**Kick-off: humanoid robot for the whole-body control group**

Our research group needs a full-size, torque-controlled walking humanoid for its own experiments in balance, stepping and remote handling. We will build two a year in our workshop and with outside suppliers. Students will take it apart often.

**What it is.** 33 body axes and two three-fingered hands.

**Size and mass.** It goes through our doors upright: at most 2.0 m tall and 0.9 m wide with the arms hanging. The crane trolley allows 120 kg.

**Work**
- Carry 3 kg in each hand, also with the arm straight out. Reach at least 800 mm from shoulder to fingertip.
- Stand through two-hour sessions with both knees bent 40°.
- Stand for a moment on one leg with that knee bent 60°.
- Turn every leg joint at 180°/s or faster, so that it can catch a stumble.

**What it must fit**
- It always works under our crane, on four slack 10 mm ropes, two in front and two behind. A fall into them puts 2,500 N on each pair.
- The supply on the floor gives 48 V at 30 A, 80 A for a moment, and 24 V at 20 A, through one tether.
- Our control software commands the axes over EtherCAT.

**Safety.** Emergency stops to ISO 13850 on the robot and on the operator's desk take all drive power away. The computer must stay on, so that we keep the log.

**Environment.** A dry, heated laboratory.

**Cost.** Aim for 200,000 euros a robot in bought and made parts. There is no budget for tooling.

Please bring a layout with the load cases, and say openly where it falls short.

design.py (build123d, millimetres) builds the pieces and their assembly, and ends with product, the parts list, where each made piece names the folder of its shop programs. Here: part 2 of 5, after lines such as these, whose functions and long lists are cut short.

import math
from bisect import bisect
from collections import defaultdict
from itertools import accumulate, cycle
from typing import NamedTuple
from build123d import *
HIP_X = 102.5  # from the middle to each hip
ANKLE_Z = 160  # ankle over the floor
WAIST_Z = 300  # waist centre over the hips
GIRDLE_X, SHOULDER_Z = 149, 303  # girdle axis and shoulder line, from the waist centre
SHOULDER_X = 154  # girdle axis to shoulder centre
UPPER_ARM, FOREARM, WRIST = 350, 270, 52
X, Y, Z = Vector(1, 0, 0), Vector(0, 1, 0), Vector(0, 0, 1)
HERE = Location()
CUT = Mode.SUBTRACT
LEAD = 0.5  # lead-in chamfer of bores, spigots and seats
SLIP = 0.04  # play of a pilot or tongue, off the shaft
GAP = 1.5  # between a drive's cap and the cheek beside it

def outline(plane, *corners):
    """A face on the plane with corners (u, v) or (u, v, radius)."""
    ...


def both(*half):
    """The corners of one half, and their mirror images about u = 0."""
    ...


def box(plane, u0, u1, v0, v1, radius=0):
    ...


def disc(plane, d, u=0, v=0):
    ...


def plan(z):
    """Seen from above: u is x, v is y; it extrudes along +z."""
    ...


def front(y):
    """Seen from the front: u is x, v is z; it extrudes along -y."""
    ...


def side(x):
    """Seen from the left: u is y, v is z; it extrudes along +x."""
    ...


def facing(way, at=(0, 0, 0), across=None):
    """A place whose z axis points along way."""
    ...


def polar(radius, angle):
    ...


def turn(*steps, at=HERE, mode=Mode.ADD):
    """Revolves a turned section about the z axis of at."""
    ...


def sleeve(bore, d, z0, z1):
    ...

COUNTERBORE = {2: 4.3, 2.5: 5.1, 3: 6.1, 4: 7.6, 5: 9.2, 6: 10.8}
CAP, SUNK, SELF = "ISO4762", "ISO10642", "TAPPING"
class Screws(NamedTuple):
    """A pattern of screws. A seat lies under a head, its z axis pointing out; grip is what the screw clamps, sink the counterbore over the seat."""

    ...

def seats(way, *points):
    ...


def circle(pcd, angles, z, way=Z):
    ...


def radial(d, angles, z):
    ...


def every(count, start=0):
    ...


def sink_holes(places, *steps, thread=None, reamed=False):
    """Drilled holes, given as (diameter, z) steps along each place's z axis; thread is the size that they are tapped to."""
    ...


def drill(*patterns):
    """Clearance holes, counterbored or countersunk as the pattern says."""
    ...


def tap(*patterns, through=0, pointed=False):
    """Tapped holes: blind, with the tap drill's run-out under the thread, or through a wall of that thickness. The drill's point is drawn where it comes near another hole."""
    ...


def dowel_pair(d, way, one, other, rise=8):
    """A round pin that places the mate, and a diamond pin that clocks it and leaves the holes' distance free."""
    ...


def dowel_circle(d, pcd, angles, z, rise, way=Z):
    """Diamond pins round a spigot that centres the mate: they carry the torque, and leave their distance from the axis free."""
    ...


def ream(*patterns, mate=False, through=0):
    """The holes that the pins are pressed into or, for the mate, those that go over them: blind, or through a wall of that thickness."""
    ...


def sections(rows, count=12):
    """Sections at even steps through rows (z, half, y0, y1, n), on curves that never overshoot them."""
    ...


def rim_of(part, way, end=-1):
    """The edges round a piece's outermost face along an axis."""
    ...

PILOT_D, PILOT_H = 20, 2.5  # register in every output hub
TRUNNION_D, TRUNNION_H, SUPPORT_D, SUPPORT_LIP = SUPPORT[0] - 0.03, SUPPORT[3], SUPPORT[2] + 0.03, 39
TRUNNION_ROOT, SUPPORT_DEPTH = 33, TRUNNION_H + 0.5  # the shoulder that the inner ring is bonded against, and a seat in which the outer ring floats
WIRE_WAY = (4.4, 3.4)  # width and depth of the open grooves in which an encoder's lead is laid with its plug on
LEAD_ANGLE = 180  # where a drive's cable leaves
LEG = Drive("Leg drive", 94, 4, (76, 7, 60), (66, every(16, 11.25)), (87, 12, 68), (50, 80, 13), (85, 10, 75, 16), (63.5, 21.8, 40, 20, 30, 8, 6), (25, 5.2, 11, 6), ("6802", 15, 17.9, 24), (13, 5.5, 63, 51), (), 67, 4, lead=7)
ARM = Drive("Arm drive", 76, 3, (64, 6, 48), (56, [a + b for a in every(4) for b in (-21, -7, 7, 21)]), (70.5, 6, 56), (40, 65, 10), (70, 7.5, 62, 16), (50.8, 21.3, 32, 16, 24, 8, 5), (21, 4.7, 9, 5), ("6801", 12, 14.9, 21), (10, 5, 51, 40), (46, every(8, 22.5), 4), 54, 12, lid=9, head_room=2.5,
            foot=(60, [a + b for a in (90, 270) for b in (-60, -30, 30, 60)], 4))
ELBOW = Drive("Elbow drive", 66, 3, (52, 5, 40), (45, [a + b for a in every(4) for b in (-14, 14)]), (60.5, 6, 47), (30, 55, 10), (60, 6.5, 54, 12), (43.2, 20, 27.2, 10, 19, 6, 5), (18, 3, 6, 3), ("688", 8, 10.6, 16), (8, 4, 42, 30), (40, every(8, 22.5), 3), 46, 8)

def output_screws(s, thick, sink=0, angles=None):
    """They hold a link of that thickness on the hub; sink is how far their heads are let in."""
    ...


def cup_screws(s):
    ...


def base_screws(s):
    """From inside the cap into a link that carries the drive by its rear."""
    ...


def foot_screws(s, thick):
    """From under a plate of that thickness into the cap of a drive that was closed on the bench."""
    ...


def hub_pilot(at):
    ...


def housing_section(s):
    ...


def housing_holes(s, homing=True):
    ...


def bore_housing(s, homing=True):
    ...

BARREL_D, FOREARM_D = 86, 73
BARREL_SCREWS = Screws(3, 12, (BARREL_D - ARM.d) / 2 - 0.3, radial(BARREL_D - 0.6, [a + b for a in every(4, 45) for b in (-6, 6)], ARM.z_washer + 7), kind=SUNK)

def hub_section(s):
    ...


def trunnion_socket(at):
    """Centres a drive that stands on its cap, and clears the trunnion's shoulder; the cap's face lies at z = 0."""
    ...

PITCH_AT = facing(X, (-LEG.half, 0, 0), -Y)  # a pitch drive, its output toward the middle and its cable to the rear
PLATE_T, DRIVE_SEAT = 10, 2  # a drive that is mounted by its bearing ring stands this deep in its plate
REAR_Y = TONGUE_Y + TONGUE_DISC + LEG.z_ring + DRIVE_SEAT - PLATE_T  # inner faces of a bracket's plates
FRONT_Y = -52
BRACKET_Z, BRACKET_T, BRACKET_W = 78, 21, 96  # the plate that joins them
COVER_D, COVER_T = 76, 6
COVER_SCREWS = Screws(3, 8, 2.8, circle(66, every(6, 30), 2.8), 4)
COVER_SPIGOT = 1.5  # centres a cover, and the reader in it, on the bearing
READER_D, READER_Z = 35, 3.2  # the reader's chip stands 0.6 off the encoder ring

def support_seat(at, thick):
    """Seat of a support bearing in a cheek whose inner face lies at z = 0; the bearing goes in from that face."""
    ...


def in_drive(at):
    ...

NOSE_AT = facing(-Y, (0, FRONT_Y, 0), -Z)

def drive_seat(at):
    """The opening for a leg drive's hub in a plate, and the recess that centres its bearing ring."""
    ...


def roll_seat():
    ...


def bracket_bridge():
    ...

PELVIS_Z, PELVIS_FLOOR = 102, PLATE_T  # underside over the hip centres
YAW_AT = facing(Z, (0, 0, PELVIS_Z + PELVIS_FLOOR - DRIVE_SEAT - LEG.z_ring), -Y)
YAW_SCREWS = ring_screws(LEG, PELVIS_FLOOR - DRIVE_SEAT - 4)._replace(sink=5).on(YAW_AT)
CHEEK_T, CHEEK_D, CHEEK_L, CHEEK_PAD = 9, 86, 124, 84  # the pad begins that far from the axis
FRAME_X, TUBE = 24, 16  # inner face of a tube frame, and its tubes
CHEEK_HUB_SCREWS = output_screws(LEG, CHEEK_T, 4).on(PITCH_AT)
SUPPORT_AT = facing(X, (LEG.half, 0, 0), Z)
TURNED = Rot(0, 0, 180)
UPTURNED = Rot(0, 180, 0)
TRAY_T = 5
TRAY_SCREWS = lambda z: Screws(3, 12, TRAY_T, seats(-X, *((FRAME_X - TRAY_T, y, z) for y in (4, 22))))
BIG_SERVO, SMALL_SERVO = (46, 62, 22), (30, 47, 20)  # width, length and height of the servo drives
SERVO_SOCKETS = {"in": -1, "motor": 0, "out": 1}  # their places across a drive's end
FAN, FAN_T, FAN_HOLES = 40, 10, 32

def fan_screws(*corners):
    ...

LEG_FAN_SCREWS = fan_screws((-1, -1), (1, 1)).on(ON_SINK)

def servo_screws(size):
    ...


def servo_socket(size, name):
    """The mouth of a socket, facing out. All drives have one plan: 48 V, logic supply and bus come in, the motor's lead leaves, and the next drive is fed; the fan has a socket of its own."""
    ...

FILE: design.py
def make_servo(size):
    wide, long, high = size
    with BuildPart() as servo:  # power stage on its base plate, with its sockets in a row at one end
        extrude(box(plan(0), -wide / 2, wide / 2, -long / 2, long / 2, 2), 3)
        extrude(box(plan(3), -wide / 2, wide / 2, 7.5 - long / 2, long / 2 - 7.5, 1), high - 3)
        for name, k in SERVO_SOCKETS.items():
            at, half = servo_socket(size, name), wide / 6 - 1
            extrude(at * box(plan(0), -half, half, -high / 4, high / 4), -5, mode=CUT)
            extrude(at * box(plan(0), 2 * k - 0.6, 2 * k + 0.6, high / 4 - 1.2, high / 4), -5)  # its key
        extrude(servo_socket(size, "fan") * box(plan(0), -3, 3, -2, 2), -4, mode=CUT)
        drill(servo_screws(size))
        if size is BIG_SERVO:
            for y in range(-12, 13, 4):
                extrude(box(plan(high), -wide, wide, y - 1.2, y + 1.2), -6, mode=CUT)  # the heat sink's fins
            tap(LEG_FAN_SCREWS, through=7)
    return servo.part


def make_fan():
    with BuildPart() as fan:  # its impeller is drawn in one with the frame
        extrude(box(plan(0), -FAN / 2, FAN / 2, -FAN / 2, FAN / 2, 3), FAN_T)
        turn(*sleeve(0.5 * FAN, FAN - 3, 0, FAN_T), mode=CUT)
        with BuildSketch():
            with PolarLocations(0.36 * FAN, 4):
                Rectangle(0.25 * FAN, 2)
        extrude(amount=1.5)
        with BuildSketch(plan(2)):
            with PolarLocations(0.34 * FAN, 7):
                Rectangle(0.22 * FAN, 2, rotation=25)
        extrude(amount=FAN_T - 3)
        drill(fan_screws((-1, -1), (1, -1), (1, 1), (-1, 1)))
    return fan.part


TRAY_ENDS = (87, -70)
TRAY_SERVOS = [facing(-X, (FRAME_X - TRAY_T, 10, z), -Y) for z in (TRAY_ENDS[0] - 32, TRAY_ENDS[1] + 32)]  # their sockets face up


def make_servo_tray():
    top, low = TRAY_ENDS
    with BuildPart() as tray:
        extrude(outline(side(FRAME_X), (0, low, 4), (20, low, 4), (20, -8, 4), (28, -6, 2), (28, 6, 2), (20, 8, 4), (20, top, 4), (0, top, 4)), -TRAY_T)
        drill(TRAY_SCREWS(0))
        tap(servo_screws(BIG_SERVO).on(*TRAY_SERVOS), through=TRAY_T)
    return tray.part


# ---------------------------------------------------------------- foot
FOOT_SENSOR = (104, 24)
FOOT_TOP, SOLE_T = ANKLE_Z - BRACKET_Z - BRACKET_T - FOOT_SENSOR[1], 5
SENSOR_TOP_SCREWS = Screws(6, 20, 12, circle(68, every(4, 45), BRACKET_Z + BRACKET_T - 12, -Z), 10)
SENSOR_FOOT_SCREWS = Screws(6, 20, 12, circle(68, every(4, 45), FOOT_TOP - 12, -Z), 25)


def make_ankle_bridge():
    with BuildPart() as bridge:
        bracket_bridge()
        drill(SENSOR_TOP_SCREWS)
    return bridge.part


def make_foot_sensor():
    with BuildPart() as sensor:
        d, top = FOOT_SENSOR[0], FOOT_TOP + FOOT_SENSOR[1]
        turn((20, FOOT_TOP), (d - 8, FOOT_TOP), (d - 8, FOOT_TOP + 4), (d, FOOT_TOP + 4, 1), (d, top, 1), (20, top))
        tap(SENSOR_FOOT_SCREWS, SENSOR_TOP_SCREWS.on(Pos(0, 0, ANKLE_Z) * UPTURNED), through=10)
    return sensor.part


def faceted(corners, facets):
    """A solid under flat facets that are mirrored about x = 0, with upright sides down to the sole."""
    faces = []
    for way in (1, -1):
        for facet in facets:
            faces.append([(way * corners[k][0], *corners[k][1:]) for k in facet])
    edges = [(a, b) for f in faces for a, b in zip(f, f[1:] + f[:1])]
    rim = [(a, b) for a, b in edges if edges.count((a, b)) + edges.count((b, a)) == 1]
    faces += [[a, b, (*b[:2], SOLE_T), (*a[:2], SOLE_T)] for a, b in rim]
    floor = Face(Wire.combine([Edge.make_line((*a[:2], SOLE_T), (*b[:2], SOLE_T)) for a, b in rim])[0])
    return Solid(Shell([floor, *(Face(Wire.make_polygon(f)) for f in faces)])).fix()


FOOT_PLAN = dict(cleft=(0, -104), a=(12, -128), b=(16, -183), c=(63, -183), d=(87, -128), e=(66, -84), f=(47, -38), g=(42, 20), h=(52, 62), i=(64, 84), j=(58, 122), tail=(0, 122))


def make_foot():
    corners = {name: (*at, SOLE_T + (10 if name in "efg" else 3)) for name, at in FOOT_PLAN.items()}
    corners.update(toe=(48, -134, 30), ball=(40, -78, FOOT_TOP), inside=(12, -74, FOOT_TOP), instep=(0, -54, FOOT_TOP), k=(44, -32, FOOT_TOP), l=(36, 34, FOOT_TOP), heel=(34, 92, 26), m=(0, 52, FOOT_TOP), n=(0, 92, 26))
    facets = ["a b toe", "b c toe", "c d toe", "d e toe", "e ball toe", "inside toe ball", "a toe inside", "cleft a inside", "cleft inside instep", "e f ball", "f k ball", "f g k", "g l k", "g h l", "h heel l", "h i heel",
              "i j heel", "j tail heel", "tail n heel", "n m heel", "m l heel", "instep inside ball k l m"]
    with BuildPart() as foot:
        add(faceted(corners, [f.split() for f in facets]))
        fillet([e for e in foot.edges() if abs(e.center().X) < 0.01 and e.center().Y < -60], 3)  # the cleft between the toes is rounded for the cutter
        drill(SENSOR_FOOT_SCREWS)
    return foot.part


def make_sole():
    with BuildPart() as sole:
        extrude(outline(plan(0), *both(*list(FOOT_PLAN.values())[:-1])), SOLE_T)
    return sole.part


# ---------------------------------------------------------------- pelvis
PELVIS_TOP = PELVIS_Z + PELVIS_FLOOR
PELVIS_PLAN = both((146, -100), (159, -30, 200), (156, 62, 30), (105, 128, 20))
BAND_Y, BAND_R = -88, 440  # the front band, and its radius in plan
WAIST_SKIRT, WAIST_FLANGE = 7, (109, 6)  # the waist's housing reaches this far past its cap, and stands on the floor with a flange
WAIST_FOOT = LEG.length + WAIST_SKIRT
WAIST_FOOT_SCREWS = Screws(4, 12, PELVIS_FLOOR - 4.5, circle(100, every(16, 11.25), WAIST_FOOT + PELVIS_FLOOR - 4.5), 4.5)  # from under the pelvis
WAIST_FOOT_DOWELS = dowel_circle(4, 100, (45, 315), WAIST_FOOT, WAIST_FLANGE[1], -Z)
WAIST_PILOT = LEG.spline[0] + 1 - SLIP  # the boss that centres it
WAIST_SEAM = 22
WAIST_YAW_AT = facing(-Z, (0, 0, PELVIS_TOP + WAIST_FOOT), -Y)
HIP_SERVOS = [Pos(x, 87, PELVIS_TOP) for x in (-81, -27, 27, 81)]  # their sockets face the rear, over the low wall
IMU_AT, IMU = Pos(0, -28, PELVIS_Z) * UPTURNED, (36, 22, 11)
IMU_SCREWS = Screws(3, 8, 3, seats(Z, (-15, 0, 3), (15, 0, 3)))


def make_imu():
    with BuildPart() as imu:
        extrude(box(plan(0), -IMU[0] / 2, IMU[0] / 2, -IMU[1] / 2, IMU[1] / 2, 2), 3)
        extrude(box(plan(3), -11, 11, -IMU[1] / 2, IMU[1] / 2, 1), IMU[2] - 3)
        drill(IMU_SCREWS)
    return imu.part


def waist_housing_section():
    (d, thick), (_, *rest, (bore, _, _)) = WAIST_FLANGE, housing_section(LEG)
    drum = (LEG.d + 1, WAIST_FOOT - thick), (LEG.d + 1, WAIST_SEAM), (LEG.d, WAIST_SEAM - 0.5)
    return (d, WAIST_FOOT, 0.3), (d, WAIST_FOOT - thick, 0.3), *drum, *rest, (bore, WAIST_FOOT, LEAD)


def make_waist_housing():
    half = LEG.grommet / 2
    with BuildPart() as housing:
        turn(*waist_housing_section())
        housing_holes(LEG)
        extrude(box(plan(WAIST_FOOT), -LEG.d, 2 - LEG.spline[0] / 2, -half, half), -WAIST_SKIRT, mode=CUT)  # the lead's notch runs out through the flange
        tap(WAIST_FOOT_SCREWS, through=WAIST_FLANGE[1])
        ream(WAIST_FOOT_DOWELS, mate=True, through=WAIST_FLANGE[1])
        sink_holes([seat for z in (27, 39, 51) for seat in radial(LEG.d, [0], z)], (3, 1), (3, -2.5))  # for a pin spanner
    return housing.part


def make_pelvis():
    centre, r = Pos(0, BAND_Y + BAND_R), BAND_R
    with BuildPart() as pelvis:
        extrude(outline(plan(PELVIS_Z), *PELVIS_PLAN), 92)
        swell = outline(Plane.YZ, (0, PELVIS_Z), (13 - r, PELVIS_Z), (-r - 2, PELVIS_Z + 22, 40), (5 - r, 200), (0, 200))
        revolve(centre * swell, Axis.Z.located(centre), mode=Mode.INTERSECT)
        extrude(outline(plan(PELVIS_TOP), *both((0, -68, 600), (140, -45, 12), (152.5, -18, 50), (149, 58, 24), (100, 122, 14))), 90, mode=CUT)
        extrude(outline(front(-10), *both((0, 158, 330), (112, 176, 90), (166, 226), (166, 260))), 140, dir=(0, -1, -0.35), mode=CUT)  # the band's top falls to the front, and rises to a horn at each end
        extrude(outline(side(-180), (-58, 200), (20, 150, 100), (60, 130, 60), (105, PELVIS_TOP + 5, 60), (140, PELVIS_TOP + 5), (140, 220), (-58, 220)), 360, mode=CUT)
        turn((0, PELVIS_TOP), (WAIST_PILOT, PELVIS_TOP), (WAIST_PILOT, PELVIS_TOP + WAIST_SKIRT - 2, LEAD), (0, PELVIS_TOP + WAIST_SKIRT - 2))
        for way in (1, -1):
            drive_seat(Pos(way * HIP_X, 0, 0) * YAW_AT)
            drill(YAW_SCREWS.on(Pos(way * HIP_X, 0, 0)))
        extrude(WAIST_YAW_AT * disc(plan(LEG.length), TRUNNION_ROOT + 1), GAP + TRUNNION_H + 1, mode=CUT)  # room for the encoder
        drill(WAIST_FOOT_SCREWS.on(WAIST_YAW_AT))
        ream(WAIST_FOOT_DOWELS.on(WAIST_YAW_AT), through=PELVIS_FLOOR)
        tap(IMU_SCREWS.on(IMU_AT))
        tap(servo_screws(BIG_SERVO).on(*HIP_SERVOS), through=PELVIS_FLOOR)
    return pelvis.part

# ---------------------------------------------------------------- waist
WAIST_FLOOR, WAIST_BASE_T, WAIST_W = WAIST_YAW_AT.position.Z - WAIST_Z, 12, 80
WAIST_HUB_AT = Pos(0, 0, -WAIST_Z) * WAIST_YAW_AT
WAIST_STEP = 6.5  # lets the nose bow to the end of its range
WAIST_HUB_SCREWS = output_screws(LEG, WAIST_BASE_T, WAIST_STEP).on(WAIST_HUB_AT)
WAIST_SIDE_SCREWS = Screws(5, 14, 3.5, seats(X, *((LEG.half + 3.5, y, WAIST_FLOOR + WAIST_BASE_T / 2) for y in (-22, -8, 8, 22))), 6)
WAIST_DOWELS = dowel_pair(6, X, *((LEG.half, y, WAIST_FLOOR + WAIST_BASE_T / 2) for y in (-33, 33)))  # they take the pitch drive's torque
SIDE_BOX = (LEG.half + CHEEK_T + COVER_T + 1, 34, 112, -69, -15)  # inner face, width, length, bottom, top
WAIST_READER_AT = SUPPORT_AT * Rot(0, 0, 120)  # its lead leaves above the box
SIDE_BOX_SCREWS = Screws(4, 10, 4.5, seats(-X, *((LEG.half + 4.5, y, -56) for y in (-24, 24))), 5)
FUSE_BLOCK, FUSE_WAYS = (16, 52, 24), (-9, 9)  # width, length and height of the holder of the hands' fuses, and the places of its outlets
FUSE_AT = Pos(SIDE_BOX[0] + SIDE_BOX[1] / 2, 22, SIDE_BOX[4])  # on the converter
FUSE_SCREWS = servo_screws(FUSE_BLOCK)


def make_waist_base():
    with BuildPart() as base:
        extrude(box(plan(WAIST_FLOOR), -LEG.half, LEG.half, -WAIST_W / 2, WAIST_W / 2, 2), WAIST_BASE_T)
        extrude(box(plan(WAIST_FLOOR + WAIST_BASE_T), -22, 22, -WAIST_W, -26, 5), -WAIST_STEP, mode=CUT)
        hub_pilot(WAIST_HUB_AT)
        drill(WAIST_HUB_SCREWS)
        tap(WAIST_SIDE_SCREWS.on(HERE, TURNED))
        ream(WAIST_DOWELS.on(HERE, TURNED))
    return base.part


def waist_cheek():
    half = WAIST_W / 2
    extrude(outline(side(LEG.half), *both((half, half, half), (half, WAIST_FLOOR, 2))), CHEEK_T)
    drill(WAIST_SIDE_SCREWS, SIDE_BOX_SCREWS)
    ream(WAIST_DOWELS, mate=True, through=CHEEK_T)


def make_waist_drive_cheek():
    with BuildPart() as plate:
        waist_cheek()
        hub_pilot(TURNED * PITCH_AT)
        drill(CHEEK_HUB_SCREWS.on(TURNED))
    return plate.part


def make_waist_bearing_cheek():
    with BuildPart() as plate:
        waist_cheek()
        support_seat(SUPPORT_AT, CHEEK_T)
        tap(COVER_SCREWS.on(SUPPORT_AT * Pos(0, 0, CHEEK_T)), through=CHEEK_T)
    return plate.part


def make_side_box(fans):
    x, wide, long, low, high = SIDE_BOX
    with BuildPart() as unit:
        extrude(box(plan(low), x, x + wide, -long / 2, long / 2, 3), high - low)
        extrude(box(side(x), -34, 34, low + 3, -44), LEG.half + CHEEK_T - x)
        for way in (1, -1):
            end = Plane((x + wide / 2, way * long / 2, (low + high) / 2), X, way * Y)
            with BuildSketch(end):  # air slots
                if fans:
                    with GridLocations(0, 20, 1, 2):
                        with PolarLocations(7, 10):
                            Rectangle(3, 2.6)
                else:
                    with GridLocations(0, 3, 1, 11):
                        Rectangle(18, 1.5)
            extrude(amount=-2, mode=CUT)
            for v in (-23, 23):  # the screws of its end plate
                turn((1.5, 0), (5, 0), (5, 1.5, 0.6), (1.5, 1.5), at=Location(end) * Pos(0, v))
        if fans:
            with BuildSketch(side(x + wide)):  # louvres
                with Locations((0, (low + high) / 2)):
                    with GridLocations(0, 4, 1, 11):
                        Rectangle(long - 16, 2)
            extrude(amount=-1.5, mode=CUT)
        else:
            tap(FUSE_SCREWS.on(FUSE_AT))
        tap(SIDE_BOX_SCREWS)
    return unit.part


def make_fuse_block():
    wide, long, high = FUSE_BLOCK
    with BuildPart() as block:  # its two blade fuses, under the lid in its side, are not drawn
        extrude(box(plan(0), -wide / 2, wide / 2, -long / 2, long / 2, 2), 3)
        extrude(box(plan(3), -wide / 2, wide / 2, 7.5 - long / 2, long / 2 - 7.5, 1), high - 3)
        extrude(box(side(wide / 2), -16, 16, 5, high - 7, 1), 1.5)
        extrude(box(front(long / 2 - 7.5), -5, 5, high - 13, high - 5), 5, mode=CUT)
        for y in FUSE_WAYS:
            extrude(box(plan(high), -4, 4, y - 5, y + 5), -5, mode=CUT)
        drill(FUSE_SCREWS)
    return block.part


# ---------------------------------------------------------------- chest
CHEST_Y, CHEST_T, CHEST_FLAT = -92, 8, 80  # front of the breastplates, and half of their flat middle
SHELF_Z, SHELF_T = 76, 8
DECK_Z, DECK_T = 162, 10  # top of the deck under the shoulders
BRIDGE_Z, BRIDGE_X = 182, 99  # and of its raised middle
RACK_Z, RACK_T = 228, 8  # top of the plate that carries the neck
DRUM_D, DRUM_BORE, DRUM_TOP, DRUM_BEVEL = 97, ARM.d + 0.3, 230, (7, 16)
SWEEP = math.degrees(math.atan2(-CHEST_Y, GIRDLE_X - CHEST_FLAT) - math.asin(DRUM_D / 2 / math.hypot(CHEST_Y, GIRDLE_X - CHEST_FLAT)))  # the wings run back at this angle, tangent to the drums
WING_TIP, WING_SEAM, WING_TOP = 158, 178, 209
DRUMS = [Pos(way * GIRDLE_X, 0) for way in (1, -1)]
INNER_Y, BACK_Y = CHEST_Y + CHEST_T, REAR_Y + PLATE_T
GIRDLE_AT = facing(-Z, (GIRDLE_X, 0, DECK_Z + ARM.length), -Y)
GIRDLE_SCREWS = foot_screws(ARM, DECK_T).on(GIRDLE_AT)
DRUM_PCD, DRUM_ANGLES = 86.6, [a + b for a in (0, 180) for b in (-51, -36, 36, 51)]
DRUM_SCREWS = Screws(4, 60, 51, circle(DRUM_PCD, DRUM_ANGLES, DECK_Z + 51))  # they clamp breastplate and drum on the deck: the robot hangs on these sixteen
SHELF_FRONT_SCREWS = Screws(4, 12, 3.8, seats(-Y, *((15 * k, INNER_Y - 3.8, SHELF_Z + SHELF_T / 2) for k in range(-3, 4))), 5)
BACK_SCREWS = Screws(4, 14, 5.5, seats(Y, *((x, REAR_Y + 5.5, z) for z, xs in ((SHELF_Z + SHELF_T / 2, (-44, -15, 15, 44)), (BRIDGE_Z - DECK_T / 2, (-70, -54, 54, 70)), (RACK_Z - RACK_T / 2, (-72, 72))) for x in xs)), 5)
LUG = (100, -44, 3.2)  # inner side, rear and root radius of the belly plate's lugs, which lie on the deck
BELLY_SCREWS = Screws(5, 16, 4.5, seats(-Z, *((way * x, y, DECK_Z - 4.5) for way in (1, -1) for x, y in ((106, -58), (117, -52)))), 6)
ROPE_SLOT = (70, 205, 64, 12, 22)  # middle, length, width and slant
ROPE_EYE, ROPE_EDGE = (122, 268, 16), 2.5  # place and bore of the rear ropes' eyes, and the radius of every edge that a rope lies on
WAIST_COVER_AT = NOSE_AT * Pos(0, 0, FRONT_Y - CHEST_Y)
WAIST_COVER_SCREWS = Screws(3, 18, COVER_SCREWS.grip + CHEST_T, circle(66, every(8), COVER_SCREWS.grip), COVER_SCREWS.sink).on(WAIST_COVER_AT)
POSTS = [(way * 79, -3) for way in (1, -1)]
POST_D = 10
POST_SCREWS = Screws(4, 18, DECK_T, seats(-Z, *((*p, BRIDGE_Z - DECK_T) for p in POSTS)))
RACK_SCREWS = Screws(4, 14, RACK_T, seats(Z, *((*p, RACK_Z) for p in POSTS)))
ARM_SERVOS = [Pos(31 * (k - 2.5), y, BRIDGE_Z) * turned for k in range(6) for y, turned in ((-48, HERE), (42, TURNED))]  # in pairs, whose sockets face an aisle
RACK_SERVOS = [*(Pos(x, 42, RACK_Z) * TURNED for x in (-82, -51, 51, 82)), *(Pos(way * 24, -36, RACK_Z) * Rot(0, 0, -90 * way) for way in (-1, 1))]  # those of the neck stand back to back
WAIST_SERVOS = [Pos(0, y, SHELF_Z + SHELF_T) * Rot(0, 0, -90) for y in (-59, -11, 37)]
RACK_FRONT = -52
FANS = [facing(-Y, (way * 70, RACK_FRONT, RACK_Z - RACK_T / 2 + FAN_HOLES / 2), X) for way in (1, -1)]
FAN_SCREWS = fan_screws((-1, -1), (1, -1))
BOARD, BOARD_SPACER = (140, 62, 2.4), 5
BOARD_AT = Pos(0, INNER_Y + 4 + BOARD[1] / 2, BRIDGE_Z - DECK_T - BOARD_SPACER) * Rot(0, 180, 0)
BOARD_SCREWS = Screws(3, 12, BOARD[2] + BOARD_SPACER, seats(Z, *((x, y, BOARD[2]) for x in (-64, 64) for y in (-17, 26))))
VOLTS, BRANCH_PITCH, BRANCH_Y, INLET_Y, INLET_L, SHUNT_PLUG = 48, 14, -14.5, 19.5, 25, (-50, 25)
BRANCHES = {"left arm": 3, "left leg": 5, "left hip": 4, "waist": 4, "neck": 1, "right hip": 4, "right leg": 5, "right arm": 3}  # amperes at work
LOGIC_BOARD, LOGIC_PITCH, LOGIC_ROW, LOGIC_INLET = (86, 34, 1.6), 14, 12, -35  # its size; pitch and row of the branches' sockets; the place of its inlet
LOGIC_OUTLET = 38.5  # the place of the junction's socket
LOGIC_AT = Pos(-46, 21, BOARD_AT.position.Z) * UPTURNED
LOGIC_SOCKETS = [(LOGIC_PITCH * k - 18, way * LOGIC_ROW) for k in range(4) for way in (1, -1)]
LOGIC_SCREWS = Screws(3, 12, LOGIC_BOARD[2] + BOARD_SPACER, seats(Z, *((x, y, LOGIC_BOARD[2]) for x in (-38, 38) for y in (-13, 13))))
COMPUTER = (190, 66, 124, 270)  # width, depth, bottom, top
COMPUTER_SOCKETS = [facing(-Z, (x, BACK_Y + 24, COMPUTER[2]), X) for x in (14, 34, 54, 74)]  # in its underside
COMPUTER_SCREWS = Screws(4, 12, 3, seats(Y, *((x, BACK_Y + 3, z) for x in (-102, 102) for z in (164, 224))))
SOCKET_AT, SOCKET_D = facing(Y, (-36, BACK_Y, 104), X), 30
CONTACTOR_AT, TERMINAL_Z = facing(-Y, (42, REAR_Y, 128), X), 53  # inside the chest
CONTACTOR_SCREWS = Screws(4, 10, 3, seats(Z, (-24, 0, 3), (24, 0, 3)))
JUNCTION_AT, JUNCTION = facing(-Z, (-44, 52, BRIDGE_Z - DECK_T), X), (88, 26, 22)  # under the deck, behind the logic board; the plugs of both go in from below
JUNCTION_SOCKETS = [(14 * k, 6.5 * way) for k in range(-2, 3) for way in (1, -1)]
SHUNT_AT, SHUNT = facing(Y, (131, BACK_Y, 198), Z), (88, 40, 26)
UNIT_SCREWS = Screws(3, 8, 3, seats(Z, (-40.5, 0, 3), (40.5, 0, 3)))
STOP_FOOT, STOP_HOLE, STOP_PANEL, STOP_BODY = facing(Y, (-131, BACK_Y, 196), X), 22.4, 3, 32
STOP_TUBE = (42, COMPUTER[1])  # so long that the button's whole head stands behind the computer
STOP_AT = STOP_FOOT * Pos(0, 0, STOP_TUBE[1])
STOP_SCREWS = Screws(3, 12, 4, seats(Z, *((x, y, 4) for x in (-14, 14) for y in (-25, 25))))
NECK_Y = 8  # the neck's axis, behind the waist centre
TOWER_SCREWS = Screws(4, 14, RACK_T, seats(-Z, *((x, NECK_Y + y, RACK_Z - RACK_T) for x in (-30, 30) for y in (-12, 12))))
DECK_HOLES, DECK_HOLE = [(way * 41, -7) for way in (1, -1)], (60, 22)


def wing_y(x, y=CHEST_Y):
    return y + (x - CHEST_FLAT) * math.tan(math.radians(SWEEP))


def chest_plate(wing, corners):
    """A plate with swept wings: wing gives the corners of its end in plan, corners its outline from the front."""
    inner = CHEST_T * math.tan(math.radians(SWEEP / 2))
    extrude(outline(plan(-50), *both((CHEST_FLAT, CHEST_Y, 60), *wing, (CHEST_FLAT - inner, INNER_Y, 60 - CHEST_T))), 330)
    extrude(outline(front(1), *corners), 100, mode=Mode.INTERSECT)


def wing_back(x):
    return wing_y(x) + CHEST_T / math.cos(math.radians(SWEEP))


def make_belly_plate():
    top, low, (x, rear, root) = WING_SEAM - 0.5, DECK_Z - DECK_T, LUG
    with BuildPart() as plate:  # its wings meet the drums with a seam
        for way in (1, -1):
            extrude(outline(plan(DECK_Z), *((way * u, v) for u, v in ((x, wing_y(x) + 1), (GIRDLE_X, wing_y(GIRDLE_X) + 1), (GIRDLE_X, -30), (GIRDLE_X - 15, rear), (x, rear)))), 20)
        chest_plate(((WING_TIP, wing_y(WING_TIP)), (WING_TIP, wing_back(WING_TIP))), both((0, 124, 90), (90, top - 4, 30), (160, top), (160, low), (100, low, 20), (58, 98, 120), (41, 18, 60), (41, -41, 38)))
        fillet([e for e in plate.edges().filter_by_position(Axis.Z, DECK_Z - 0.1, DECK_Z + 0.1) if abs(e.center().Y - wing_back(abs(e.center().X))) < 0.1], root)
        for at in DRUMS:
            extrude(at * disc(plan(low), DRUM_D + 0.2), 40, mode=CUT)
        extrude(WAIST_COVER_AT * disc(plan(0), SUPPORT_LIP + 0.2), -COVER_SPIGOT - 0.5, mode=CUT)
        tap(BELLY_SCREWS, through=top - DECK_Z)
        drill(SHELF_FRONT_SCREWS, WAIST_COVER_SCREWS)
    return plate.part


def make_breastplate():
    on_drum = lambda angle: tuple(Vector(GIRDLE_X, 0) + polar(DRUM_D / 2, angle))[:2]
    (inward, high), crease, half = DRUM_BEVEL, 127, COUNTERBORE[DRUM_SCREWS.d] / 2
    x, z, long, wide, slant = ROPE_SLOT
    run, rise = polar((long - wide) / 2, slant)
    with BuildPart() as plate:  # in one with the upper halves of both drums
        chest_plate((on_drum(SWEEP - 90), (GIRDLE_X, 0), on_drum(210), (crease, wing_back(crease), 12)),
                    both((0, 274, 14), (44, 232, 60), (100, WING_TOP, 30), (200, WING_TOP), (200, WING_SEAM), (92, WING_SEAM, 60), (29, 210, 9), (0, 188, 9)))
        for way in (1, -1):  # a front rope is tied through each slot, and lies in the rounded eye at its upper end
            extrude(disc(front(INNER_Y), wide + 1, way * (x - run), z + rise), CHEST_T, mode=CUT)
            fillet(plate.edges(Select.LAST).filter_by(GeomType.CIRCLE), ROPE_EDGE)
            with BuildSketch(front(-60)):
                with Locations((way * x, z)):
                    SlotOverall(long, wide, rotation=-way * slant)
            extrude(amount=40, mode=CUT)
        for at in DRUMS:
            turn((0, WING_SEAM), (DRUM_D, WING_SEAM), (DRUM_D, DRUM_TOP - high), (DRUM_D - 2 * inward, DRUM_TOP), (0, DRUM_TOP), at=at)
            turn((0, WING_SEAM), (DRUM_BORE + 2 * LEAD, WING_SEAM), (DRUM_BORE, WING_SEAM + LEAD), (DRUM_BORE, DRUM_TOP), (0, DRUM_TOP), at=at, mode=CUT)
            for angle in DRUM_ANGLES:  # a notch for each screw's head
                extrude(at * Rot(0, 0, angle) * box(plan(DECK_Z + DRUM_SCREWS.grip), DRUM_PCD / 2 - half, DRUM_D / 2 + half, -half, half, half - 0.1), high + 2, mode=CUT)
        drill(DRUM_SCREWS.on(*DRUMS))
    return plate.part


def nose_section():
    long, pocket, floor = FRONT_Y - INNER_Y, READER_D + SLIP, PLATE_T + READER_Z + 1
    return (0, long), (COVER_D, long, LEAD), (COVER_D, 0, 2), (SUPPORT_D, 0, LEAD), (SUPPORT_D, SUPPORT_DEPTH), (SUPPORT_LIP, SUPPORT_DEPTH), (SUPPORT_LIP, SUPPORT_DEPTH + 1), (pocket, SUPPORT_DEPTH + 1, 0.3), (pocket, floor), (0, floor)


def make_waist_nose():
    with BuildPart() as nose:
        turn(*nose_section())
        tap(WAIST_COVER_SCREWS.on(in_drive(NOSE_AT)))
        sink_holes(radial(COVER_D, [LEAD_ANGLE], PLATE_T + WIRE_WAY[1] / 2), (4, 1), (4, -COVER_D / 2 + 15))
    return nose.part


def waist_cover_section():
    spigot = SUPPORT_LIP - SLIP
    return (0, COVER_T), (COVER_D, COVER_T, LEAD), (COVER_D, 0), (spigot, 0), (spigot, -COVER_SPIGOT, 0.3), (0, -COVER_SPIGOT)


def make_waist_cover():
    with BuildPart() as cover:
        turn(*waist_cover_section())
        drill(WAIST_COVER_SCREWS.on(in_drive(WAIST_COVER_AT))._replace(grip=COVER_SCREWS.grip))
    return cover.part


def make_back_plate():
    x, z, eye = ROPE_EYE
    with BuildPart() as plate:  # carries the waist's roll drive, the shelves, the computer and the rear ropes
        half = (49, -49, 49), (49, 30, 60), (62, 92, 60), (98, DECK_Z - DECK_T, 20), (153, DECK_Z - DECK_T, 8), (153, 250, 10), (x + 16, z + 18, 12), (x - 18, z + 18, 12), (100, RACK_Z + 4, 8)
        extrude(outline(front(BACK_Y), *both(*half)), PLATE_T)
        for way in (1, -1):
            extrude(disc(front(BACK_Y), eye, way * x, z), PLATE_T, mode=CUT)
            fillet(plate.edges(Select.LAST).filter_by(GeomType.CIRCLE), ROPE_EDGE)
        roll_seat()
        extrude(box(front(BACK_Y), -46, 46, 186, 216, 8), PLATE_T, mode=CUT)
        for at, d in ((SOCKET_AT, SOCKET_D + 0.2), (STOP_FOOT, STOP_HOLE)):
            extrude(at * disc(plan(0), d), -PLATE_T, mode=CUT)
        drill(BACK_SCREWS)
        tap(COMPUTER_SCREWS, CONTACTOR_SCREWS.on(CONTACTOR_AT), UNIT_SCREWS.on(SHUNT_AT), STOP_SCREWS.on(STOP_FOOT), through=PLATE_T)
    return plate.part

def make_chest_shelf():
    with BuildPart() as shelf:
        extrude(box(plan(SHELF_Z), -52, 52, INNER_Y, REAR_Y, 2), SHELF_T)
        tap(SHELF_FRONT_SCREWS, BACK_SCREWS)
        tap(servo_screws(BIG_SERVO).on(*WAIST_SERVOS), through=SHELF_T)
    return shelf.part


def make_chest_deck():
    low, edge, shift = DECK_Z - DECK_T, INNER_Y + 0.7, 8  # its slanting edges stand clear of the lugs' roots
    with BuildPart() as deck:
        extrude(outline(plan(low), *both((CHEST_FLAT - shift, edge, 50), (GIRDLE_X - 6, wing_y(GIRDLE_X - 6 + shift, edge)), (GIRDLE_X + 16, 45.6), (96, REAR_Y, 20))), BRIDGE_Z - low)
        for way in (1, -1):
            extrude(box(plan(DECK_Z), way * BRIDGE_X, way * 200, -100, 100), 30, mode=CUT)
        for at in DRUMS:
            extrude(at * disc(plan(low), DRUM_D), DECK_T)
            trunnion_socket(at * facing(-Z, (0, 0, DECK_Z)))
        tap(DRUM_SCREWS.on(*DRUMS), through=DECK_T)
        extrude(box(front(REAR_Y), 9 - BRIDGE_X, BRIDGE_X - 9, low - 1, BRIDGE_Z - DECK_T), 200, mode=CUT)
        for x, y in DECK_HOLES:
            extrude(box(plan(BRIDGE_Z), x - DECK_HOLE[0] / 2, x + DECK_HOLE[0] / 2, y - DECK_HOLE[1] / 2, y + DECK_HOLE[1] / 2, 8), -DECK_T, mode=CUT)  # cable ways
        tap(servo_screws(SMALL_SERVO).on(*ARM_SERVOS), through=DECK_T)
        tap(BACK_SCREWS, BOARD_SCREWS.on(BOARD_AT), LOGIC_SCREWS.on(LOGIC_AT), UNIT_SCREWS.on(JUNCTION_AT))
        drill(POST_SCREWS, BELLY_SCREWS, GIRDLE_SCREWS.on(HERE, Pos(-2 * GIRDLE_X, 0, 0)))
    return deck.part


def drum_section():
    return (DRUM_BORE, DECK_Z, LEAD), (DRUM_D, DECK_Z), (DRUM_D, WING_SEAM), (DRUM_BORE, WING_SEAM)


def make_girdle_drum():
    with BuildPart() as drum:
        turn(*drum_section())
        extrude(box(plan(DECK_Z), -7, 7, 0, DRUM_D), ARM.grommet, mode=CUT)  # open below, so that it comes down over the drive's lead
        drill(DRUM_SCREWS)
    return drum.part


def post_section():
    return (0, BRIDGE_Z), (POST_D, BRIDGE_Z, LEAD), (POST_D, RACK_Z - RACK_T, LEAD), (0, RACK_Z - RACK_T)


def make_post():
    with BuildPart() as post:
        turn(*post_section())
        tap(*(screws.on(Pos(-POSTS[0][0], -POSTS[0][1])) for screws in (POST_SCREWS, RACK_SCREWS)))
    return post.part


def make_neck_rack():
    with BuildPart() as rack:
        extrude(box(plan(RACK_Z), -98, 98, RACK_FRONT, REAR_Y, 5), -RACK_T)
        for way in (1, -1):
            extrude(box(plan(RACK_Z), way * 42, way * 70, -19, 10, 8), -RACK_T, mode=CUT)  # cable ways
        drill(RACK_SCREWS, TOWER_SCREWS)
        tap(BACK_SCREWS, FAN_SCREWS.on(*FANS))
        tap(servo_screws(SMALL_SERVO).on(*RACK_SERVOS), through=RACK_T)
    return rack.part


def make_board(size, screws):
    with BuildPart() as board:
        extrude(box(plan(0), -size[0] / 2, size[0] / 2, -size[1] / 2, size[1] / 2), size[2])
        sink_holes(screws.seats, (3.2, 0), (3.2, -size[2]))
    return board.part


def make_computer():
    wide, deep, low, high = COMPUTER
    with BuildPart() as case:
        extrude(box(front(BACK_Y), -wide / 2, wide / 2, low, high, 6), -deep)
        for k in range(-7, 8):
            extrude(box(front(BACK_Y + deep), 10 * k - 2, 10 * k + 2, low + 30, high - 30), 3, mode=CUT)  # vents
        extrude(box(front(BACK_Y), -wide / 2 - 13, wide / 2 + 13, 156, 232, 4), -3)  # flanges: it comes off from behind
        for at in COMPUTER_SOCKETS:
            extrude(at * box(plan(0), -8, 8, -7, 7), -8, mode=CUT)
        drill(COMPUTER_SCREWS)
    return case.part


def make_contactor():
    with BuildPart() as relay:
        extrude(box(plan(0), -30, 30, -10, 10, 5), 3)
        turn((0, 3), (38, 3), (38, 46, 3), (0, 46))
        extrude(box(plan(40), -19, 19, -11, 11, 4), 20)  # the cover over both terminals, which opens only for the cables
        sink_holes(radial(38, (0, 180), TERMINAL_Z), (7.5, 1), (7.5, -8))
        drill(CONTACTOR_SCREWS)
    return relay.part


def unit_case(size):
    wide, high, deep = size
    extrude(box(plan(0), -wide / 2, wide / 2, -high / 2, high / 2, 2), 3)
    extrude(box(plan(3), 7.5 - wide / 2, wide / 2 - 7.5, -high / 2, high / 2, 1), deep - 3)
    drill(UNIT_SCREWS)


def make_junction():
    with BuildPart() as unit:
        unit_case(JUNCTION)
        for x, y in JUNCTION_SOCKETS:
            extrude(box(plan(JUNCTION[2]), x - 6, x + 6, y - 5, y + 5), -8, mode=CUT)
    return unit.part


def make_shunt_regulator():
    with BuildPart() as unit:
        unit_case(SHUNT)
        for y in range(-15, 16, 5):
            extrude(box(plan(SHUNT[2]), -SHUNT[0], SHUNT[0], y - 1.5, y + 1.5), -8, mode=CUT)  # fins
    return unit.part


def make_tether_socket():
    with BuildPart() as socket:
        turn((0, -PLATE_T - 6), (SOCKET_D, -PLATE_T - 6), (SOCKET_D, 0), (38, 0), (38, 3), (33, 3), (33, 18), (28, 18), (28, 6), (0, 6))
    return socket.part


def make_stop_housing():
    d, long = STOP_TUBE
    with BuildPart() as housing:
        extrude(box(plan(0), -d / 2, d / 2, -31, 31, 5), 4)
        turn((0, 4), (d, 4), (d, long, 1), (0, long))
        extrude(disc(plan(0), d - 6), long - STOP_PANEL, mode=CUT)
        extrude(disc(plan(long), STOP_HOLE), -STOP_PANEL, mode=CUT)  # the 22.3 hole and its key notch of IEC 60947-5-1
        extrude(box(plan(long), -1.7, 1.7, 0, 13), -STOP_PANEL, mode=CUT)
        drill(STOP_SCREWS)
    return housing.part


def make_stop_button():
    with BuildPart() as button:
        turn((0, -STOP_BODY), (22, -STOP_BODY), (22, 0), (30, 0), (30, 8), (18, 8), (18, 14), (40, 14), (40, 26, 4), (0, 26))
        extrude(box(plan(0), -1.5, 1.5, 0, 12.6), 1 - STOP_PANEL)
    return button.part


def make_panel_grommet():
    with BuildPart() as grommet:
        turn((18, -PLATE_T - 2), (STOP_HOLE + 0.8, -PLATE_T - 2, 0.8), (STOP_HOLE + 0.8, -PLATE_T), (STOP_HOLE, -PLATE_T), (STOP_HOLE, 0), (28, 0), (28, 2, 0.8), (18, 2, 0.8))
    return grommet.part


def make_panel_nut(d, panel):
    with BuildPart() as nut:
        extrude(outline(plan(-panel), *(polar(d / 2 + 5, a) for a in every(6))), -4)
        extrude(disc(plan(-panel), d), -4, mode=CUT)
    return nut.part


# ---------------------------------------------------------------- shoulder
BARREL_END, BARREL_SEAM, BARREL_FOOT_D = -43, 76, 83
BARREL_FOOT = DRUM_TOP + 1 - SHOULDER_Z
SPIGOT_AT = Pos(-GIRDLE_X, 0, -SHOULDER_Z) * GIRDLE_AT
SPIGOT_D, FORK_SPIGOT_D, SPIGOT_T = ARM.d + 1, ARM.d - 2, 11  # they join barrel and fork to their hubs
SPIGOT_HUB_SCREWS = output_screws(ARM, SPIGOT_T, 4)
SPIGOT_SCREWS = Screws(4, 8, (BARREL_FOOT_D - SPIGOT_D) / 2 - 0.2, radial(BARREL_FOOT_D - 0.4, [a + b for a in (90, 270) for b in (-45, -15, 15, 45)], SPIGOT_AT.position.Z + 4), kind=SUNK)  # they stand higher up the foot, over the drive's housing
SHOULDER_PITCH_AT = facing(-X, (BARREL_SEAM + 1, 0, 0), -Y)
BARREL_COVER_AT = facing(-X, (BARREL_END, 0, 0), Z)
BARREL_WINDOW = 46  # in the cover: the encoder board shows in it, and the drive's lead leaves through it
BARREL_COVER_SCREWS = Screws(2.5, 8, 3, circle(79, every(8, 22.5), 3))
BARREL_PORT = (17, -63, -53)  # width, bottom and top of the oval hole in the foot, under the cover
FORK_HUB_AT = Pos(-SHOULDER_X, 0, 0) * SHOULDER_PITCH_AT
FORK_ROOT, FORK_THROAT, FORK_EAR = FORK_HUB_AT.position.X, -ARM.d / 2 - 3, ARM.half + 5
FORK_SCREWS = Screws(3, 10, (BARREL_D - FORK_SPIGOT_D) / 2, radial(BARREL_D, [a + b for a in every(4, 45) for b in (-18, -6, 6, 18)], -5), kind=SUNK)
SHOULDER_ROLL_AT = facing(Y, (0, -ARM.half, 0), -Z)
SHOULDER_CAP_D, SHOULDER_CAP_T = 86, 7
SHOULDER_CAP_SCREWS = output_screws(ARM, FORK_EAR - ARM.half + SHOULDER_CAP_T, 3.5).on(SHOULDER_ROLL_AT)
SHOULDER_SUPPORT_AT = facing(Y, (0, ARM.half, 0), Z)
REAR_CHEEK_SCREWS = Screws(4, 12, 4.5, seats(Y, *((FORK_THROAT - 7, ARM.half + 4.5, z) for z in (-10, 0, 10))), 5)
REAR_CHEEK_DOWELS = dowel_pair(6, Y, *((FORK_THROAT - 7, ARM.half, z) for z in (-18.5, 18.5)))  # they take the rear bearing's share of the pitch drive's torque
ARM_LUG = 47
ARM_TWIST_AT = facing(Z, (0, 0, -ARM_LUG - ARM.length), -Y)


def spigot_section(d):
    return (0, PILOT_H), (PILOT_D - SLIP, PILOT_H, LEAD), (PILOT_D - SLIP, 0), (d - SLIP, 0, 0.3), (d - SLIP, -SPIGOT_T, LEAD), (0, -SPIGOT_T)


def make_spigot(d, screws):
    with BuildPart() as spigot:
        turn(*spigot_section(d))
        drill(SPIGOT_HUB_SCREWS)
        tap(screws, pointed=True)
    return spigot.part


def make_girdle_spigot():
    return make_spigot(SPIGOT_D, SPIGOT_SCREWS.on(in_drive(SPIGOT_AT)))


def make_fork_spigot():
    return make_spigot(FORK_SPIGOT_D, FORK_SCREWS)


def make_shoulder_barrel():
    along, roof, (wide, low, high) = facing(X, across=Z), SPIGOT_AT.position.Z + SPIGOT_T, BARREL_PORT
    with BuildPart() as barrel:
        turn(*sleeve(0, BARREL_D, BARREL_END - 20, BARREL_SEAM), at=along)
        turn(*sleeve(0, BARREL_FOOT_D, BARREL_FOOT, 0))
        fillet([e for e in barrel.edges() if e.geom_type not in (GeomType.LINE, GeomType.CIRCLE)], 12)
        extrude(box(side(BARREL_END), -60, 60, -80, 60), -30, mode=CUT)
        rear = SHOULDER_PITCH_AT.position.X - ARM.length
        turn((0, BARREL_END), (70, BARREL_END), (70, rear), (ARM.d + 0.1, rear), (ARM.d + 0.1, BARREL_SEAM - LEAD), (ARM.d + 1.1, BARREL_SEAM), (0, BARREL_SEAM), at=along, mode=CUT)
        turn((0, BARREL_FOOT), (SPIGOT_D + 1, BARREL_FOOT), (SPIGOT_D, BARREL_FOOT + LEAD), (SPIGOT_D, roof), (0, roof), mode=CUT)
        extrude(box(side(BARREL_END), -wide / 2, wide / 2, low, high, 4.9), 8, mode=CUT)
        drill(BARREL_SCREWS.on(SHOULDER_PITCH_AT), SPIGOT_SCREWS)
        tap(BARREL_COVER_SCREWS.on(BARREL_COVER_AT))
    return barrel.part


def barrel_cover_section():
    return (BARREL_WINDOW, 3, 1.5), (BARREL_D - 1, 3, LEAD), (BARREL_D - 1, 0), (70 - 0.2, 0), (70 - 0.2, -2, LEAD), (BARREL_WINDOW, -2, 1.5)


def make_barrel_cover():
    with BuildPart() as cover:
        turn(*barrel_cover_section())
        drill(BARREL_COVER_SCREWS)
    return cover.part


def make_shoulder_fork():
    r, ear = BARREL_D / 2, SHOULDER_CAP_D / 2 - 1.5
    rows = [(FORK_ROOT, r, -r, r, 2), (FORK_ROOT + 14, r - 0.3, -r - 0.8, r + 0.8, 2.05), (-38, r - 1, -53, 53, 3.4), (-10, r, -54, 54, 4.6), (ear + 4, r, -54, 54, 4.6)]
    with BuildPart() as fork:
        loft([Rot(0, 90, 0) * face for face in sections(rows, 20)])
        extrude(outline(front(FORK_EAR), (FORK_ROOT - 1, -60), (-20, -60), (-20, -ear - 4), (ear, -ear - 0.01, ear), (ear, ear + 0.01, ear), (-20, ear + 4), (-20, 60), (FORK_ROOT - 1, 60)), 2 * FORK_EAR, mode=Mode.INTERSECT)
        extrude(outline(plan(-60), (FORK_THROAT, -ARM.half, 4.2), (60, -ARM.half), (60, 60), (FORK_ROOT - 1, 60), (FORK_ROOT - 1, ARM.half), (FORK_THROAT, ARM.half)), 120, mode=CUT)
        turn((0, 0), (FORK_SPIGOT_D + 2 * LEAD, 0), (FORK_SPIGOT_D, -LEAD), (FORK_SPIGOT_D, -SPIGOT_T), (0, -SPIGOT_T), at=FORK_HUB_AT, mode=CUT)
        sink_holes(seats(-Y, (0, -FORK_EAR, 0)), (PILOT_D, 0), (PILOT_D, ARM.half - FORK_EAR))  # the cap's pilot passes into the hub
        extrude(disc(side(FORK_THROAT), 40), FORK_ROOT - FORK_THROAT, mode=CUT)
        drill(FORK_SCREWS.on(FORK_HUB_AT), SHOULDER_CAP_SCREWS._replace(sink=0))
        tap(REAR_CHEEK_SCREWS)
        ream(REAR_CHEEK_DOWELS)
    return fork.part


def shoulder_cap_section():
    z = ARM.half - FORK_EAR
    top = z - SHOULDER_CAP_T
    return (0, PILOT_H), (PILOT_D - SLIP, PILOT_H, LEAD), (PILOT_D - SLIP, z), (SHOULDER_CAP_D, z, LEAD), (SHOULDER_CAP_D, top, 2), (36, top), (36, top - 3, 1.5), (0, top - 3)


def make_shoulder_cap():
    with BuildPart() as cap:
        turn(*shoulder_cap_section())
        drill(SHOULDER_CAP_SCREWS.on(in_drive(SHOULDER_ROLL_AT)))
    return cap.part


def make_shoulder_cheek():
    r = SHOULDER_CAP_D / 2 - 2
    with BuildPart() as plate:
        extrude(outline(front(ARM.half), (FORK_THROAT - 14.5, -23, 6), (-20, -r, 40), (r, -r, r), (r, r, r), (-20, r, 40), (FORK_THROAT - 14.5, 23, 6)), -CHEEK_T)
        support_seat(SHOULDER_SUPPORT_AT, CHEEK_T)
        drill(REAR_CHEEK_SCREWS)
        ream(REAR_CHEEK_DOWELS, mate=True, through=CHEEK_T)
        tap(COVER_SCREWS.on(SHOULDER_SUPPORT_AT * Pos(0, 0, CHEEK_T)), through=CHEEK_T)
    return plate.part


def lugged_housing(s, lug, wide, next_at, neck=0):
    """A housing with a flat foot, which carries the next drive by its cap."""
    r, foot = s.d / 2, (0.94 if neck else 0.78) * s.d / 2
    turn(*sleeve(0, s.d, s.z_face, s.length))
    extrude(outline(plan(s.half - wide / 2), (lug, foot), (0.12 * r, 0.99 * r), (0.12 * r, -0.99 * r), (lug, -foot)), wide)
    if neck:
        extrude(next_at * disc(plan(s.length), s.spline[0]), neck)
    trunnion_socket(next_at * Pos(0, 0, s.length))
    tap(base_screws(s).on(next_at))
    bore_housing(s)


def make_shoulder_housing():
    with BuildPart() as housing:
        lugged_housing(ARM, ARM_LUG, 64, in_drive(SHOULDER_ROLL_AT) * ARM_TWIST_AT)
    return housing.part


# ---------------------------------------------------------------- upper arm and forearm
SLEEVE_D, SLEEVE_TOP, SLEEVE_FLOOR, SLEEVE_BORE = 84, -64, 3.5, 36
SLEEVE_END = ARM_TWIST_AT.position.Z - SLEEVE_FLOOR
STRUT_T, STRUT_ROOT, STRUT_FOOT, STRUT_END_D = 7, 14, 9, 62
BEAM_W, BEAM_RIB, BEAM_END_D, BEAM_DOME, BEAM_EDGE = 46, 7, 84, 16, 4  # the inner strut, which carries the forearm: its width, the rib on its inner face, its domed end, and its rounded edge
FOOT_SEAM, FOOT_GAP = 45, 40  # the outer strut's foot reaches this far each way round the hub; the inner one's has the rest, and a gap that the cutter's holder passes
SLEEVE_HUB_SCREWS = output_screws(ARM, SLEEVE_FLOOR + STRUT_FOOT).on(ARM_TWIST_AT)
STRUT_SCREWS, BEAM_SCREWS = (SLEEVE_HUB_SCREWS._replace(seats=[seat for seat in SLEEVE_HUB_SCREWS.seats if (seat.position.X > abs(seat.position.Y)) == outer]) for outer in (True, False))
ELBOW_AT = facing(X, (-ELBOW.half, 0, 0), -Z)
AT_ELBOW = Pos(0, 0, -UPPER_ARM)
ELBOW_FLANGE, ELBOW_CLOCK = (80, 5), 60  # on the elbow's hub, in a recess of the inner strut; the middle of its screws, which leave out the side where the bent forearm bars the driver
flange_screws = lambda angles: Screws(3, 10, ELBOW_FLANGE[1], circle(73, angles, 0))
ELBOW_FLANGE_SCREWS = flange_screws(range(ELBOW_CLOCK - 90, ELBOW_CLOCK + 91, 30))
ELBOW_SUPPORT_AT = AT_ELBOW * facing(X, (ELBOW.half, 0, 0), Z)
ELBOW_COVER_AT, ELBOW_COVER_T = ELBOW_SUPPORT_AT * Pos(0, 0, STRUT_T), 5
ELBOW_COVER_SCREWS = Screws(3, 8, 1.8, circle(51, [a + b for a in every(4) for b in (-12, 12)], 1.8), 4)
ELBOW_LUG, ELBOW_NECK = 41, 13
FOREARM_TWIST_AT = facing(Z, (0, 0, -ELBOW_LUG - ELBOW_NECK - ELBOW.length), -Y)
FOREARM_END = FOREARM_TWIST_AT.position.Z


def arm_sleeve_section():
    floor, seat = ARM_TWIST_AT.position.Z, ARM.flange[0] + SLIP  # a recess centres it on the hub
    return (SLEEVE_BORE, SLEEVE_END), (SLEEVE_D, SLEEVE_END, 0.3), (SLEEVE_D, SLEEVE_TOP, LEAD), (ARM.d + 2, SLEEVE_TOP, LEAD), (ARM.d + 2, floor + 1.5), (seat, floor + 1.5, 0.3), (seat, floor), (SLEEVE_BORE, floor)


def make_arm_sleeve():
    with BuildPart() as drum:
        turn(*arm_sleeve_section())
        drill(SLEEVE_HUB_SCREWS)
    return drum.part


def strut_foot(at, half, face, root, edge=0):
    """A ring under the sleeve, drawn out to a strut that is half wide each side; face is the strut's inner face, root its fillet, edge the radius of its outer edges."""
    r, out, z = SLEEVE_D / 2, ELBOW.half + STRUT_T - edge, SLEEVE_END - STRUT_FOOT
    x, y = polar(r, math.degrees(math.atan2(half, out) + math.acos(r / math.hypot(out, half))))
    extrude(disc(plan(SLEEVE_END), SLEEVE_D), -STRUT_FOOT)
    extrude(at * outline(plan(SLEEVE_END), (x, y), (out, half), (out, -half), (x, -y)), -STRUT_FOOT)
    extrude(disc(plan(SLEEVE_END), SLEEVE_BORE), -STRUT_FOOT, mode=CUT)
    extrude(at * outline(front(half), (face + 1, z + 1), (face - root - 1, z + 1), (face - root - 1, z), (face, z, root), (face, z - root - 0.2), (face + 1, z - root - 0.2)), 2 * half)


def foot_sector(apex):
    """The side of the ring that is the outer strut's."""
    x, y = polar(SLEEVE_D, FOOT_SEAM)
    return outline(plan(SLEEVE_END), (apex, 0), (apex + x, -y), (apex + x, y))


def make_outer_strut():
    top, z = SLEEVE_END, -UPPER_ARM
    with BuildPart() as strut:  # it only steadies the elbow, on a bearing
        strut_foot(HERE, STRUT_ROOT, ELBOW.half, 6)
        extrude(foot_sector(0.2), -2 * STRUT_FOOT, mode=Mode.INTERSECT)
        with BuildPart() as blade:
            extrude(outline(side(ELBOW.half), *both((STRUT_ROOT, top), (STRUT_ROOT, top - 18, 20), (7, top - 44, 40), (7, z + 112, 60), (25, z + 58, 70), (24, z, 3))), STRUT_T)
            extrude(outline(side(ELBOW.half), *both((0, z + 102, 6), (17.5, z + 58, 50), (17, z + 32.5, 5))), STRUT_T, mode=CUT)
            fillet([e for e in rim_of(blade, Axis.X) if e.center().Z < top - 0.1], 2)
        extrude(ELBOW_SUPPORT_AT * disc(plan(0), STRUT_END_D), STRUT_T)
        turn((0, 0), (SUPPORT_D + 2 * LEAD, 0), (SUPPORT_D, LEAD), (SUPPORT_D, STRUT_T), (0, STRUT_T), at=ELBOW_SUPPORT_AT, mode=CUT)
        drill(STRUT_SCREWS)
        tap(ELBOW_COVER_SCREWS.on(ELBOW_COVER_AT), through=STRUT_T)
    return strut.part


def elbow_cover_section():
    return (0, ELBOW_COVER_T), (STRUT_END_D, ELBOW_COVER_T, 1), (STRUT_END_D, 0, 0.3), (SUPPORT_D + 1, 0), (SUPPORT_D + 1, 1), (0, 1)


def make_elbow_cover():
    with BuildPart() as cover:
        turn(*elbow_cover_section())
        drill(ELBOW_COVER_SCREWS)
    return cover.part


def swelling(high, radius, low, reach):
    """The section of a dome that flows out into a plate."""
    return outline(Plane.XZ, (0, 0), (reach, 0), (reach, low), (radius, low, 40), (0.45 * radius, high, 45), (0, high))


def make_inner_strut():
    top, z, x, half, r = SLEEVE_END, -UPPER_ARM, -ELBOW.half, BEAM_W / 2, BEAM_END_D / 2
    hub, (d, deep) = AT_ELBOW * ELBOW_AT, ELBOW_FLANGE
    back = hub * UPTURNED
    with BuildPart() as strut:
        revolve(back * outline(Plane.XZ, (0, 0), (225, 0), (225, STRUT_T), (125, STRUT_T, 300), (26, BEAM_DOME, 200), (0, BEAM_DOME)), Axis.Z.located(back))
        extrude(outline(front(half), (x, top), (x + BEAM_RIB, top), (x + BEAM_RIB, z + 95, 60), (x, z + 55)), BEAM_W)  # it ends above the folded forearm
        extrude(outline(side(x + BEAM_RIB), *both((half, top), (half, z + 80, 150), (r, z + 16, 60), (r, z - r, r - 0.1))), -BEAM_RIB - BEAM_DOME, mode=Mode.INTERSECT)
        fillet([e for face in strut.faces().filter_by(lambda f: abs(f.normal_at().X) < 0.01 and f.center().Z < top - 1) for e in face.edges()
                if e.bounding_box().max.X < x - STRUT_T + 0.01], BEAM_EDGE)
        with BuildPart():
            strut_foot(TURNED, half, ELBOW.half - BEAM_RIB, 3.2, BEAM_EDGE)
            extrude(foot_sector(0), -STRUT_FOOT, mode=CUT)
            extrude(box(plan(top), 0, SLEEVE_D, -FOOT_GAP / 2, FOOT_GAP / 2), -STRUT_FOOT, mode=CUT)
        turn((0, 0), (d + 2 * LEAD, 0), (d, -LEAD), (d, -deep), (0, -deep), at=hub, mode=CUT)
        drill(BEAM_SCREWS)
        tap(flange_screws(every(12)).on(hub))  # for the left arm and for the right
    return strut.part


def flanged_hub_section():
    d, thick = ELBOW_FLANGE
    return (0, -thick), (d - SLIP, -thick, LEAD), (d - SLIP, 0, 0.3), (ELBOW.flange[0], 0), *hub_section(ELBOW)[4:]


def make_flanged_hub():
    with BuildPart() as hub:  # its screws go into the strut from the drive's side, and leave the strut's dome smooth
        turn(*flanged_hub_section())
        tap(cup_screws(ELBOW))
        drill(ELBOW_FLANGE_SCREWS)
    return hub.part
